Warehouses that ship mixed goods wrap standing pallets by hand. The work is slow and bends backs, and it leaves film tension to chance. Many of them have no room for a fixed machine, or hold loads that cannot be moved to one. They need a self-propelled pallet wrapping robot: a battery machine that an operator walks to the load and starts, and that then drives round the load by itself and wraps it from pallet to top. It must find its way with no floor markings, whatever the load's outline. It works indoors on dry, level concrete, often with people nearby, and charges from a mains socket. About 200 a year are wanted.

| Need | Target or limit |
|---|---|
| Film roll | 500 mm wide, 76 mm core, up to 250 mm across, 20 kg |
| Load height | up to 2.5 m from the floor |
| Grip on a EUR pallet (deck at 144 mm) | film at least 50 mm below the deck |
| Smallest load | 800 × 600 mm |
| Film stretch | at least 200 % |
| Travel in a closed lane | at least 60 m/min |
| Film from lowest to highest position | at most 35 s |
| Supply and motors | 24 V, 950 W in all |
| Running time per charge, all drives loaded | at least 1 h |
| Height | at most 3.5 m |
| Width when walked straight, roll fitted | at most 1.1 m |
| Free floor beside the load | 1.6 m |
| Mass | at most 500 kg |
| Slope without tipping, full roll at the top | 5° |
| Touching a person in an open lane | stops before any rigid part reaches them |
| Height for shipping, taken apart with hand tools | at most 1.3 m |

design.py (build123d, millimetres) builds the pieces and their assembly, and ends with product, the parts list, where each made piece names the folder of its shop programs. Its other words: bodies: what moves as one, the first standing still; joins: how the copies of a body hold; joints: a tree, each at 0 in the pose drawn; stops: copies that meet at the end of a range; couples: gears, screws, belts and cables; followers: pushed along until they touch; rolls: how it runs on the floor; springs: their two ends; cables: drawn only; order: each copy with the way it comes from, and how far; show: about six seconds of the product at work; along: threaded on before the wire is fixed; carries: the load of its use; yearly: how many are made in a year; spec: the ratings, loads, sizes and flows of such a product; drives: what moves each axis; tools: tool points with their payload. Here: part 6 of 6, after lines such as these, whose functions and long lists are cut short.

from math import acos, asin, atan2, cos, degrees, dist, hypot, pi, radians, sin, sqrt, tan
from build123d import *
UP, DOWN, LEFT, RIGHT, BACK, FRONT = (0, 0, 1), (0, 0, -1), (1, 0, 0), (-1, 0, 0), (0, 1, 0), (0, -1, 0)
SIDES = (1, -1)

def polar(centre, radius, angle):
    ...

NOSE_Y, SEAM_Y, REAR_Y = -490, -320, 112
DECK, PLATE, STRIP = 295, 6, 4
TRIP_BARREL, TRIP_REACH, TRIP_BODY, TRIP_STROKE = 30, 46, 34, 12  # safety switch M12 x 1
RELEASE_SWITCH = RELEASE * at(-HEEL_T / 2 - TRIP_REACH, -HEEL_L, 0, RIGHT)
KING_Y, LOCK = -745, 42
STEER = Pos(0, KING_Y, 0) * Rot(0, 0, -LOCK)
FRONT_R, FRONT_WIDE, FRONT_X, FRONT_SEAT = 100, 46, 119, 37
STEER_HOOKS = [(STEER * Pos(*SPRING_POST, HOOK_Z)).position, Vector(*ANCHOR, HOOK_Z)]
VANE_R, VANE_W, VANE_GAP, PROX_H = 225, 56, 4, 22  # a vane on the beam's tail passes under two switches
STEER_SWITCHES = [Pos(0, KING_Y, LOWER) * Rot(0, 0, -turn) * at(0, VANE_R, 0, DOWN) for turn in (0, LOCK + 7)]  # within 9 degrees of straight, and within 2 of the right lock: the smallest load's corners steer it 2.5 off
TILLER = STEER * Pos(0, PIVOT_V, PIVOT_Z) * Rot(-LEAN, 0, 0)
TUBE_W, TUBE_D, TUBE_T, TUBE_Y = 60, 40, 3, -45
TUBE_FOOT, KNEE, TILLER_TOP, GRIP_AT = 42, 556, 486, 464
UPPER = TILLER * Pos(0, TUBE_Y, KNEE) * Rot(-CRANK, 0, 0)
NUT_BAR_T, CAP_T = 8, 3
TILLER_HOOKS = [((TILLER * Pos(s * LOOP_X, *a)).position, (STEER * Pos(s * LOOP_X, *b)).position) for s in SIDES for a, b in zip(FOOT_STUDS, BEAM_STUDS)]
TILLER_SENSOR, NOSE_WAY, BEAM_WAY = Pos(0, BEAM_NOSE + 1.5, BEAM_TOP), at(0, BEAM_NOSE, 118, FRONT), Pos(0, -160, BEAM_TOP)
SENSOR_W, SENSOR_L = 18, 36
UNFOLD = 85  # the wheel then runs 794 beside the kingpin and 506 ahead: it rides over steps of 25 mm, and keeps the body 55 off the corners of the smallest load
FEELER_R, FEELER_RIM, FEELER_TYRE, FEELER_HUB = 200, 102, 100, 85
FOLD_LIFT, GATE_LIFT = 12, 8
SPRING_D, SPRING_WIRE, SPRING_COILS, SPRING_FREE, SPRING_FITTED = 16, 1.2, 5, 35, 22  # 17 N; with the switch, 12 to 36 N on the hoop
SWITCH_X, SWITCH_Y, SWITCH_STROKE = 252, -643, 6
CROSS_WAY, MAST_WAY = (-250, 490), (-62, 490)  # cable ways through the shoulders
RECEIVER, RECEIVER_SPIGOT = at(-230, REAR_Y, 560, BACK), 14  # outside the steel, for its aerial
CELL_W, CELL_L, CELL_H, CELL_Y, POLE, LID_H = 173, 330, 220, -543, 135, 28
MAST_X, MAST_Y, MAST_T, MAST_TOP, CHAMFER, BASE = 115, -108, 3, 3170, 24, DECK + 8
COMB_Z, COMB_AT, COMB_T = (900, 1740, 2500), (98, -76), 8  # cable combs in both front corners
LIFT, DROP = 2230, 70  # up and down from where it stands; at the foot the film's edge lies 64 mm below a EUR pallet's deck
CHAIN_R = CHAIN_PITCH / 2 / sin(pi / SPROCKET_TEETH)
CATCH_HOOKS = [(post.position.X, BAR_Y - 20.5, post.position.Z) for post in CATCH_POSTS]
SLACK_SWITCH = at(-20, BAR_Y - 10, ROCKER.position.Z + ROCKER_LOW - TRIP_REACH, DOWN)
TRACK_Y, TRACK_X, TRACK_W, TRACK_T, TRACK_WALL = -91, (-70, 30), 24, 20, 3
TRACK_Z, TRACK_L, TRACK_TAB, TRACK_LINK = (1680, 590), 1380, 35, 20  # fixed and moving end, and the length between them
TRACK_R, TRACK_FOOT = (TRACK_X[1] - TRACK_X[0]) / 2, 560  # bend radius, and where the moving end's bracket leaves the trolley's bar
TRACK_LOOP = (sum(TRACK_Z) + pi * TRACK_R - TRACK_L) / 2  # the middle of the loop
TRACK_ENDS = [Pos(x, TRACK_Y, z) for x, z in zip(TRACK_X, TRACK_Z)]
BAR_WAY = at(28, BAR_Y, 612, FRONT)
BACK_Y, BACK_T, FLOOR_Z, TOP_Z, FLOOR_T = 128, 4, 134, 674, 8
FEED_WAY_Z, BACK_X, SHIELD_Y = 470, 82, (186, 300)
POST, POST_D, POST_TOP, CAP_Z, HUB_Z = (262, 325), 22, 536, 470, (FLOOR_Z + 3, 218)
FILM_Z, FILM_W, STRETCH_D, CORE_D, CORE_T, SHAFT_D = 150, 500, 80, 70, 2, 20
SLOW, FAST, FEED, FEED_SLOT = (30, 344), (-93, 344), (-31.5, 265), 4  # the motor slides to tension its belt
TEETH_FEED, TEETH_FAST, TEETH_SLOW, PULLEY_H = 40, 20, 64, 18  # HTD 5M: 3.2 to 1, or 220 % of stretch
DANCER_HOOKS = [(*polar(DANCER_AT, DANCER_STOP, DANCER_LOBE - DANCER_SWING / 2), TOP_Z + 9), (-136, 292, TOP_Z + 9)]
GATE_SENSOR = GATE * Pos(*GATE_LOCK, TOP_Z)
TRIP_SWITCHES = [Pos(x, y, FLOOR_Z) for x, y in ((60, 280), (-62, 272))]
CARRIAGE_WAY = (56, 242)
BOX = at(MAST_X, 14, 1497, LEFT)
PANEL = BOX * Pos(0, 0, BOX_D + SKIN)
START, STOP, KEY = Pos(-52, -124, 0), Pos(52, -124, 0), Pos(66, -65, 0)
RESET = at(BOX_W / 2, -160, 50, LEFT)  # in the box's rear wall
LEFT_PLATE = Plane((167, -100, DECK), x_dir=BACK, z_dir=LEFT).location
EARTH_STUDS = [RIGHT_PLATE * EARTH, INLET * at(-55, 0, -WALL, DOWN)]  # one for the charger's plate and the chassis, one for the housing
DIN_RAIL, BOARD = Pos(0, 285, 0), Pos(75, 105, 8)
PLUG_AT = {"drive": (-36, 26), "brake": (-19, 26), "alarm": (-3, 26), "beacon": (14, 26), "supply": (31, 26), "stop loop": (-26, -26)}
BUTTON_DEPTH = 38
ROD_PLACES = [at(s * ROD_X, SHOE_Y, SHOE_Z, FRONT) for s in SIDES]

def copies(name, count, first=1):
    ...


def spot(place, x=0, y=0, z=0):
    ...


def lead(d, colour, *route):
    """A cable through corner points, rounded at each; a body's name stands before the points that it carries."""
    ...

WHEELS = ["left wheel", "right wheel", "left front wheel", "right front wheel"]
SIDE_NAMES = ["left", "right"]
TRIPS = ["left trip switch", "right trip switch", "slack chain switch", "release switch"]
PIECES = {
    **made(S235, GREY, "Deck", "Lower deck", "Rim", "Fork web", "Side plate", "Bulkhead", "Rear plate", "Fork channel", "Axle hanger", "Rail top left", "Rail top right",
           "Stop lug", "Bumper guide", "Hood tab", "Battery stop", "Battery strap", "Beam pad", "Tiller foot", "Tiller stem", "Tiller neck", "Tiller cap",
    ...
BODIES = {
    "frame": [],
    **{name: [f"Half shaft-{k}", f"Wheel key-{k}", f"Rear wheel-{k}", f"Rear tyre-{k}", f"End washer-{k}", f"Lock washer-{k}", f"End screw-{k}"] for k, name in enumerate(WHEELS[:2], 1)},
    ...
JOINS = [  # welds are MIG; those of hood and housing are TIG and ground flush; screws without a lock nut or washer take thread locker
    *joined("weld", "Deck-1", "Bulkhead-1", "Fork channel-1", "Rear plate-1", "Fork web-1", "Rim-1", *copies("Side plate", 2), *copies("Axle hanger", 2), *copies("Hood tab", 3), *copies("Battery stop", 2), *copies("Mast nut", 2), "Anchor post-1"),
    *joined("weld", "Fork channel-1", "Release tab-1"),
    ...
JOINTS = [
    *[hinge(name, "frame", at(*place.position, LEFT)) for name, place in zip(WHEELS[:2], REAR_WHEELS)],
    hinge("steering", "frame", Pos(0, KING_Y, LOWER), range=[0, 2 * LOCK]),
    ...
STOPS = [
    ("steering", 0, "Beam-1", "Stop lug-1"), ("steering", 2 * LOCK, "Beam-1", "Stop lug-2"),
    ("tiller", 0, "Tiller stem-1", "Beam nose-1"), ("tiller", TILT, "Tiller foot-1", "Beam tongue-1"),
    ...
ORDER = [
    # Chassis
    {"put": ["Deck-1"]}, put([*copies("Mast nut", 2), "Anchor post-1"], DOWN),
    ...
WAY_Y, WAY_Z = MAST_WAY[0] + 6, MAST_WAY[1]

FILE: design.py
PLUGS = {name: spot(LEFT_PLATE * BOARD, x + 2.5, y, 12) for name, (x, y) in PLUG_AT.items()}
OVER = {name: (x + 24, y, z) for name, (x, y, z) in PLUGS.items()}
EARTH_TAILS = [[spot(stud, 0, y, z) for y, z in ((45, 12), (28, 2.5), (18, 2.5))] for stud in EARTH_STUDS]
UP_THE_CARRIAGE = [(25, BACK_Y + 44, 440), (25, 205, 440), (*CARRIAGE_WAY, 520), (*CARRIAGE_WAY, TOP_Z + 13)]
UP_THE_BEAM = [spot(STEER, 0, 0, 124), spot(STEER, 0, 0, 330), "frame", (0, KING_Y, 375), (205, -724, 375), (242, -400, 556)]
BIGHT = [polar((sum(TRACK_X) / 2, TRACK_LOOP), TRACK_R / cos(pi / 8), 202.5 + 45 * k) for k in range(4)]


def across(y, z, x=205):
    """From the left shoulder to the right one, so far off the middle of the way."""
    return [(s * x, CROSS_WAY[0] + y, CROSS_WAY[1] + z) for s in SIDES]


def into_mast(y, z, outside, inside):
    """Through a side of the mast, so far off the middle of the way."""
    return [(x, WAY_Y + y, WAY_Z + z) for x in (outside, inside)]


def up_combs(side, x, y, top):
    return [(side * COMB_AT[0] + x, COMB_AT[1] + y, z) for z in (640, top)]


def along_track(s):
    """Down the energy chain and through the trolley to the junction box; s says which of its two cables."""
    y, (x, _, z) = TRACK_Y + 4 * s, BAR_WAY.position
    return [(TRACK_X[0], y, 1830), (TRACK_X[0], y, TRACK_Z[0]), "lift", *[(u, y, v) for u, v in BIGHT], (TRACK_X[1], y, z - 3.6 * s), (x, 15, z - 3.6 * s),
            (3.5 * s, 40, FEED_WAY_Z + 2), (3.5 * s, BACK_Y + BACK_T, FEED_WAY_Z + 2)]


CABLES = [
    # Batteries, main fuse, isolator, contactor, traction controller, and the negative bus
    lead(8, "black", (121, CELL_Y - POLE, 522), (-121, CELL_Y - POLE, 522)),
    lead(8, "red", (142, CELL_Y + POLE, 522), (232, -390, 563), (232, -272, 563), (232, -262, 495), (190, -135, 500), (190, -135, 448)),
    lead(8, "red", (207, -135, 375), (290, -135, 375), (295, -178, 672), (252, -178, 672)),
    lead(8, "red", (222, -208, 668), (222, -270, 660), (275, -262, 560), (215, -215, 495), (215, -215, 438)),
    lead(8, "red", (232, -230, 410), (275, -240, 410), (262, -255, 482), (-200, -255, 482), (-200, -255, 532)),
    lead(8, "black", (-142, CELL_Y + POLE, 522), (-235, -390, 560), (-235, -298, 560), (-205, -265, 560)),
    lead(8, "black", (-190, -115, 600), (-190, -93, 600)),
    lead(8, "black", (-190, -23, 600), (-190, -10, 600)),
    lead(6, "black", (-190, -130, 445), (-190, -130, 532)),
    lead(4, "black", (-210, -255, 532), (-210, -260, 495), (228, -260, 495), (235, -70, 510), (190, -58, 512), (190, -58, 535)),
    # Feeds of the branch fuses, from main fuse, isolator and contactor; then the branches to charger, converter, lift and feed
    lead(8, "red", (190, -118, 365), (190, -115, 365)),
    lead(8, "red", (243, -148, 672), (243, -100, 680), (305, -88, 660), (305, -88, 385), (207, -88, 385)),
    lead(8, "red", (232, -200, 410), (258, -200, 410), (258, -104, 410), (207, -104, 410)),
    lead(6, "red", (207, -106, 362), (250, -106, 362), (250, -243, 478), (-215, -243, 478), (-215, -190, 478), (-215, -190, 445)),
    lead(4, "red", (200, -84, 448), (200, -84, 468), (205, -48, 470), (205, -48, 535)),
    lead(6, "red", (195, -106, 448), (195, -106, 487), *across(9, -3, 195), (-195, -45, 505), (-195, -45, 537)),
    lead(5, "red", (202, -95, 448), (202, -95, 489), *across(2, -1), (-202, 0, 505), (-202, 0, 537)),
    # Control supply: converter to PLC and terminals, terminals to relay board and fence receiver
    lead(4, "red", (185, -50, 625), (185, -50, 645), (185, -130, 645), (185, -130, 625)),
    lead(4, "red", (195, -35, 535), (195, -35, 515), (190, -5, 515), (190, -5, 552)),
    lead(4, "red", (190, 12, 552), (195, 12, 470), OVER["supply"], PLUGS["supply"]),
    lead(4, "red", (198, 20, 552), (222, 20, 468), (256, -230, 468), *across(-1, -14, 222), (-261, -230, 480), (-261, 40, 480), *[spot(RECEIVER, -4, 0, -RECEIVER_SPIGOT - back) for back in (30, 0)]),
    # Traction motor, its speed sensor and its brake; lift motor
    lead(12, "black", (-205, -170, 532), (-205, -170, 490), (-266, -140, 470), (-266, -140, 235), (-153, -135, 235), (-153, -120, 184)),
    lead(4, "grey", (-212, -150, 532), (-212, -150, 500), (-274, -131, 470), (-274, -131, 135), (-198, -131, 135)),
    lead(6, "grey", PLUGS["brake"], OVER["brake"], (260, -65, 395), (260, -134, 350), (260, -134, 250), (-171, -173, 250), (-171, -182, 135), (-171, -155, 135)),
    lead(10, "black", (-190, -70, 537), (-190, -70, 498), (-250, -130, 498), (-240, -243, 498), (-50, -243, 498), (12, -176, 520)),
    # The energy chain's links, and in them the feed motor's cable from its controller and the signal cable from the terminals
    lead(TRACK_T, "black", spot(TRACK_ENDS[0], 0, 0, -TRACK_LINK), "lift", *[(x, TRACK_Y, z) for x, z in ((TRACK_X[0], TRACK_Z[1]), *BIGHT)], spot(TRACK_ENDS[1], 0, 0, -TRACK_LINK)),
    lead(6.5, "black", (-190, 25, 537), (-190, 25, WAY_Z), *into_mast(-3, 0, -245, -88), *up_combs(-1, 3, 3, 1770), (-100, -60, 1830), *along_track(1)),
    lead(6.5, "grey", (190, 28, 552), (190, 28, 482), *into_mast(-1, -8, 235, 86), (78, -97, 325), (-78, -97, 325), (-96, -82, 420), *up_combs(-1, -1, -4, 1770), (-102, -70, 1830), *along_track(-1)),
    # Junction box to feed motor, dancer sensor, gate switch, both trip switches and the slack chain switch
    lead(6.5, "black", "lift", (FEED[0], BACK_Y + 44, 460), (*FEED, 460), (*FEED, 491)),
    lead(4, "grey", "lift", *UP_THE_CARRIAGE, (20, 238, 687), (-130, 240, 687), (-170, 261, 700), (-196, 261, 700)),
    lead(4, "grey", "lift", *UP_THE_CARRIAGE, (76, 300, 687), (76, 380, 690), spot(GATE_SENSOR, 4.2, -4.2, 24)),
    lead(4, "grey", "lift", (-25, 155, 510), (-25, 175, 700), (-82, 175, 700)),
    lead(4, "grey", "lift", (20, 160, 430), (20, 160, 330), *[spot(TRIP_SWITCHES[0], 0, y, z) for y, z in ((-50, 75), (0, 75), (0, TRIP_BODY))]),
    lead(4, "grey", "lift", spot(TRIP_SWITCHES[0], -8, 0, 24), spot(TRIP_SWITCHES[1], 8, 0, 24)),
    lead(4, "grey", "lift", (0, BACK_Y + BACK_T, FEED_WAY_Z - 5), (0, 30, FEED_WAY_Z - 5), (-20, -10, 530), *[spot(SLACK_SWITCH, 0, 0, TRIP_BODY + back) for back in (25, 0)]),
    lead(5, "grey", (182, -10, 608), (182, -10, 660), (182, -101, 660), (182, -101, 629.5)),
    lead(5, "grey", (195, 0, 608), (195, 0, 652), (195, -77, 652), (195, -77, 629.5)),
    lead(5, "grey", (176, 15, 608), (176, 15, 672), (176, -140, 672), (176, -140, 625)),
    # Stop button and both bumper switches to the stop relay
    lead(5, "grey", (220, -101, 530.5), (220, -101, 491), *into_mast(-8, 1, 225, 88), (94, -88, 530), *up_combs(1, 4.5, 2.5, 1330), (92, -62, 1399), (140, -62, 1399),
         *[spot(PANEL * STOP, 0, 0, -BUTTON_DEPTH - back) for back in (34, 0)]),
    lead(5, "grey", (SWITCH_X, SWITCH_Y + 12, 150), (262, -400, 150), (272, -140, 170), (272, -140, 490), (240, -101, 495), (240, -101, 530.5)),
    lead(5, "grey", (-SWITCH_X, SWITCH_Y + 12, 150), (-262, -400, 150), (240, -380, 170), (266, -148, 180), (266, -148, 480), (232, -101, 495), (232, -101, 530.5)),
    # Brake release switch and the charger's interlock to the stop relay
    lead(5, "grey", *[spot(RELEASE_SWITCH, 0, 0, TRIP_BODY + back) for back in (0, 34)], (-300, -160, 205), (-300, -160, 262), (-266, -160, 262), (259, -144, 262), (259, -144, 470), (226, -105, 495), (226, -105, 530.5)),
    lead(4, "grey", (-228, -160, 445), (-228, -160, 485), *across(8, 6, 228)[::-1], (228, -97, 496), (228, -97, 530.5)),
    # Reset button to the stop relay and on to the carriage relay; each relay's signalling contact to the PLC
    lead(4, "grey", *[spot(BOX * RESET, 0, 0, -BUTTON_DEPTH - back) for back in (0, 30)], (140, -49, 1401), (97.8, -49, 1401), *up_combs(1, -0.2, -5.9, 1330)[::-1], (90, -92, 530),
         *into_mast(7, 6, 218, 84)[::-1], (218, -96, 496), (218, -96, 530.5)),
    lead(4, "grey", (236, -101, 629.5), (236, -101, 645), (236, -77, 645), (236, -77, 629.5)),
    lead(4, "grey", (206, -101, 629.5), (206, -101, 645), (206, -130, 645), (206, -130, 625)),
    lead(4, "grey", (214, -77, 629.5), (214, -77, 656), (214, -138, 656), (214, -138, 625)),
    # Speed monitor: supply, traction speed sensor, straight steering switch and fence receiver; its contacts to the stop relay, and its signals to the PLC
    lead(4, "red", (190, 28, 608), (190, 28, 650), (190, 51, 650), (190, 51, 629.5)),
    lead(4, "grey", (-198, -100, 150), (-215, -125, 150), (-215, -125, 270), (266, -129, 270), (266, -129, 455), (236, 51, 470), (236, 51, 530.5)),
    lead(4, "black", *[spot(STEER_SWITCHES[0], x, 0, PROX_H / 2) for x in (20, 60)], (258, -520, 207), (258, -520, 153), (258, -380, 153), (274, -133, 180), (274, -133, 455), (226, 51, 470), (226, 51, 530.5)),
    lead(5, "grey", *[spot(RECEIVER, 4, 0, -RECEIVER_SPIGOT - back) for back in (0, 30)], (-255, 40, 486), (-255, -230, 486), *across(-7, -9, 222)[::-1], (250, -230, 462), (216, 51, 462), (216, 51, 530.5)),
    lead(4, "grey", (224, 51, 629.5), (224, 51, 665), (224, -101, 665), (224, -101, 629.5)),
    lead(5, "grey", (200, 51, 629.5), (200, 51, 680), (182, -120, 680), (182, -120, 625)),
    # Right lock switch and gyro to the PLC
    lead(4, "black", *[spot(STEER_SWITCHES[1], 0, -y, PROX_H / 2) for y in (13, 45)], (262, -530, 207), (262, -530, 145), (262, -380, 145), (273, -147, 170), (273, -147, 480), (215, -160, 500), (215, -160, 535)),
    lead(4, "grey", (185, -248, 617.5), (185, -248, 645), (185, -222, 645), (185, -222, 625)),
    # Stop relay to contactor (coil and mirror contact), relay board and the controllers' enables; carriage relay to the enables; traction controller's brake output to relay board
    lead(4, "grey", (200, -101, 530.5), (200, -101, 500), (195, -195, 475), (195, -195, 438)),
    lead(4, "grey", (213, -96, 530.5), (215, -96, 470), OVER["stop loop"], PLUGS["stop loop"]),
    lead(5, "grey", (208, -106, 530.5), (208, -106, 508), *across(-4, 4, 208), (-208, -220, 505), (-208, -220, 532)),
    lead(4, "grey", (225, -77, 530.5), (225, -77, 512), *across(-8, 11, 200), (-200, -85, 510), (-200, -85, 537)),
    lead(4, "grey", PLUGS["drive"], OVER["drive"], (222, -100, 470), *across(-13, -2, 218), (-218, -245, 505), (-218, -245, 532)),
    # PLC to the controllers, which pass the enables and speeds on from one to the next; to control box, limit switches and relay board; board to beacon
    lead(6, "grey", (205, -225, 535), (205, -225, 505), *across(0, 13, 215), (-215, -235, 532)),
    lead(6, "grey", (-190, -115, 570), (-190, -93, 570)),
    lead(6, "grey", (-190, -23, 570), (-190, -10, 570)),
    lead(9, "grey", (205, -150, 535), (205, -150, 496), *into_mast(-1, 6, 240, 78), (84, -86, 540), *up_combs(1, -3, 0, 1330), (86, WAY_Y, 1408), (152, WAY_Y, 1408), (152, -20, 1500), (180, -20, 1520)),
    *[lead(4, "grey", (150, WAY_Y, 1415), (140, -20, 1420), *[spot(PANEL * place, 0, 0, -BUTTON_DEPTH - back) for back in (22, 0)]) for place in (START, KEY)],
    lead(4, "grey", (205, -130, 535), (205, -130, 500), *into_mast(8, 0, 222, 100), (100, -50, 526)),
    lead(4, "grey", (205, -138, 535), (205, -138, 500), *into_mast(0, -2, 228, 94), (98, -84, 520), *up_combs(1, 4, -3.2, 2790), (101, -60, 2825), (101, -60, 2860)),
    lead(4, "grey", (195, -122, 535), (195, -122, 512), (225, -30, 470), OVER["alarm"], PLUGS["alarm"]),
    lead(4, "grey", PLUGS["beacon"], OVER["beacon"], *into_mast(6, -7, 215, 96), (86, -94, 315), (-86, -94, 315), (-103, -76, 420), *up_combs(-1, -4.5, 3.5, 2600),
         (-88, -92, 2900), (-88, -92, 3118), (-88, -20, 3118), (-MAST_X, -20, 3118)),
    # Drive buttons and tiller sensor, through the beam and the kingpin to the PLC
    lead(3, "black", "tiller", *[spot(UPPER, x, 0, TILLER_TOP + CAP_T - BUTTON_DEPTH - back) for x, back in ((-13, 0), (-13, 15), (10, 15), (10, 0))]),
    lead(5, "black", "tiller", spot(UPPER, 13, 0, TILLER_TOP + CAP_T - BUTTON_DEPTH), spot(UPPER, 13, 0, 0), spot(TILLER, 13, TUBE_Y, TUBE_FOOT - 8), "steering", spot(STEER * NOSE_WAY, 0, 0, 20), spot(STEER * NOSE_WAY, 0, 0, -70),
         *UP_THE_BEAM, (240, -280, 556), (255, -175, 505), (205, -175, 500), (205, -175, 535)),
    lead(4, "grey", "steering", spot(STEER * TILLER_SENSOR, 0, SENSOR_L, 13), *[spot(STEER * BEAM_WAY, 0, 0, z) for z in (13, -40)], *UP_THE_BEAM, (237, -280, 554), (250, -190, 505), (205, -190, 500), (205, -190, 535)),
    # Mains and earth
    lead(7, "black", (-230, REAR_Y - 22, 420), (-230, 55, 420), (-200, 45, 400), (-200, 15, 400)),
    lead(3, "green", (-226, REAR_Y - 22, 414), (-226, 68, 410), (-270, 75, 465), *EARTH_TAILS[1]),
    lead(3, "green", *EARTH_TAILS[1][::-1], (-255, 70, 470), *EARTH_TAILS[0]),
]


def wrapping(run, lift, dancer, seconds):
    """The robot runs along the load and feeds as much film as it travels."""
    turns = {"left front wheel": FRONT_R, "right front wheel": FRONT_R, "feeler wheel": FEELER_R, "feed motor": STRETCH_D / 2, "film idler 2": -15, "film idler 3": 15, "film idler 4": -15}
    unwind = {name: round(degrees(run / r) * TEETH_FAST / TEETH_SLOW) for name, r in (("roll hub", 125), ("roll cap", 125), ("film idler 1", -15))}
    return {"move": {"roll": run, "lift": lift, "dancer": dancer, **unwind, **{name: round(degrees(run / r)) for name, r in turns.items()}}, "seconds": seconds, "steady": True}


product = {
    "name": "Self-propelled pallet wrapping robot",
    "yearly": 200,
    "pieces": PIECES,
    "bodies": BODIES,
    "joins": JOINS,
    "joints": JOINTS,
    "stops": [{"joint": joint, "at": end, "between": [a, b]} for joint, end, a, b in STOPS],
    "couples": [
        {"follows": "lift sprocket", "drive": "lift", "ratio": degrees(1 / CHAIN_R), "between": ["Lift sprocket-1", "Chain link-1"], "belt": "Lift chain-1"},
        {"follows": "idler sprocket", "drive": "lift sprocket", "between": ["Idler sprocket-1", "Lift sprocket-1"], "belt": "Lift chain-1"},
        {"follows": "fast roller", "drive": "feed motor", "between": ["Feed pulley-2", "Feed pulley-1"], "belt": "Feed belt-1"},
        {"follows": "slow roller", "drive": "fast roller", "between": ["Slow pulley-1", "Fast pulley-1"], "belt": "Stretch belt-1"},
        {"follows": "belt tensioner", "drive": "fast roller", "between": ["Tensioner outer-1", "Fast pulley-1"], "belt": "Stretch belt-1", "crossed": True},
    ],
    "followers": [
        *[{"joint": f"{side} bumper switch", "between": [f"Switch plunger-{k}", f"Bumper shoe-{k}"], "toward": -1} for k, side in enumerate(SIDE_NAMES, 1)],
        *[{"joint": name, "between": [f"Trip plunger-{k}", other], "toward": -1} for k, name, other in zip((1, 2, 3, 4), TRIPS, ("Trip plate-1", "Trip plate-1", "Catch rocker-1", "Brake lever-1"))],
    ],
    "drives": [
        # one motor and one brake serve both wheels through the differential, so each is given half; the peak is the transaxle's own, and the controller caps it at the rated torque
        *[{"joint": name, "by": ["Transaxle-1", f"Half shaft-{k}"], "rated": 17, "peak": 45, "speed": 540, "brake": True} for k, name in enumerate(WHEELS[:2], 1)],
        {"joint": "lift", "by": ["Lift gearmotor-1", "Lift shaft-1"], "rated": 1500, "peak": 2500, "speed": 83},  # the worm holds the carriage at rest, and the catch if the chain parts
        {"joint": "feed motor", "by": ["Feed motor-1", "Feed shaft-1"], "rated": 5.7, "peak": 11, "speed": 1800},
    ],
    "tools": [{"on": "Roll hub-1", "at": [*POST, FILM_Z + FILM_W / 2], "payload_kg": 20}],
    "rolls": {"along": list(FRONT), "wheels": [[name, tyre] for name, tyre in zip(WHEELS, copies("Rear tyre", 2))]},
    "springs": [
        {"copy": "Steering spring-1", "from": ["frame", list(STEER_HOOKS[1])], "to": ["steering", list(STEER_HOOKS[0])]},
        *[{"copy": copy, "from": ["steering", list(b)], "to": ["tiller", list(a)]}
          for copy, (a, b) in zip(("Upper tiller spring-1", "Lower tiller spring-1", "Upper tiller spring-2", "Lower tiller spring-2"), TILLER_HOOKS)],
        *[{"copy": f"Bumper spring-{k}", "from": ["frame", spot(place, 0, 0, STRIP + SPRING_FITTED)], "to": [f"{side} bumper", spot(place, 0, 0, STRIP)]} for k, side, place in zip((1, 2), SIDE_NAMES, ROD_PLACES)],
        {"copy": "Catch spring-1", "from": ["lift", list(CATCH_HOOKS[1])], "to": ["catch", list(CATCH_HOOKS[0])]},
        {"copy": "Dancer spring-1", "from": ["lift", list(DANCER_HOOKS[1])], "to": ["dancer", list(DANCER_HOOKS[0])]},
    ],
    "cables": CABLES,
    "order": ORDER,
    "carries": [{"on": ["Roll hub-1"], "newtons": 200}],
    "show": [
        {"move": {"feeler lock": FOLD_LIFT}, "seconds": 0.2},
        {"move": {"feeler fold": UNFOLD, "steering": LOCK, "tiller": 35, "lift": -DROP}, "seconds": 1.2},
        {"move": {"feeler lock": 0, "tiller": 0}, "seconds": 0.6},
        wrapping(700, LIFT, 20, 2.5),
        wrapping(1200, -DROP, 0, 2),
        {"move": {"steering": 0, "lift": 0}, "seconds": 0.5},
    ],
    "spec": {"grams": 380000, "size": [None, None, MAST_TOP], "volts": 24, "watts": 950},
}
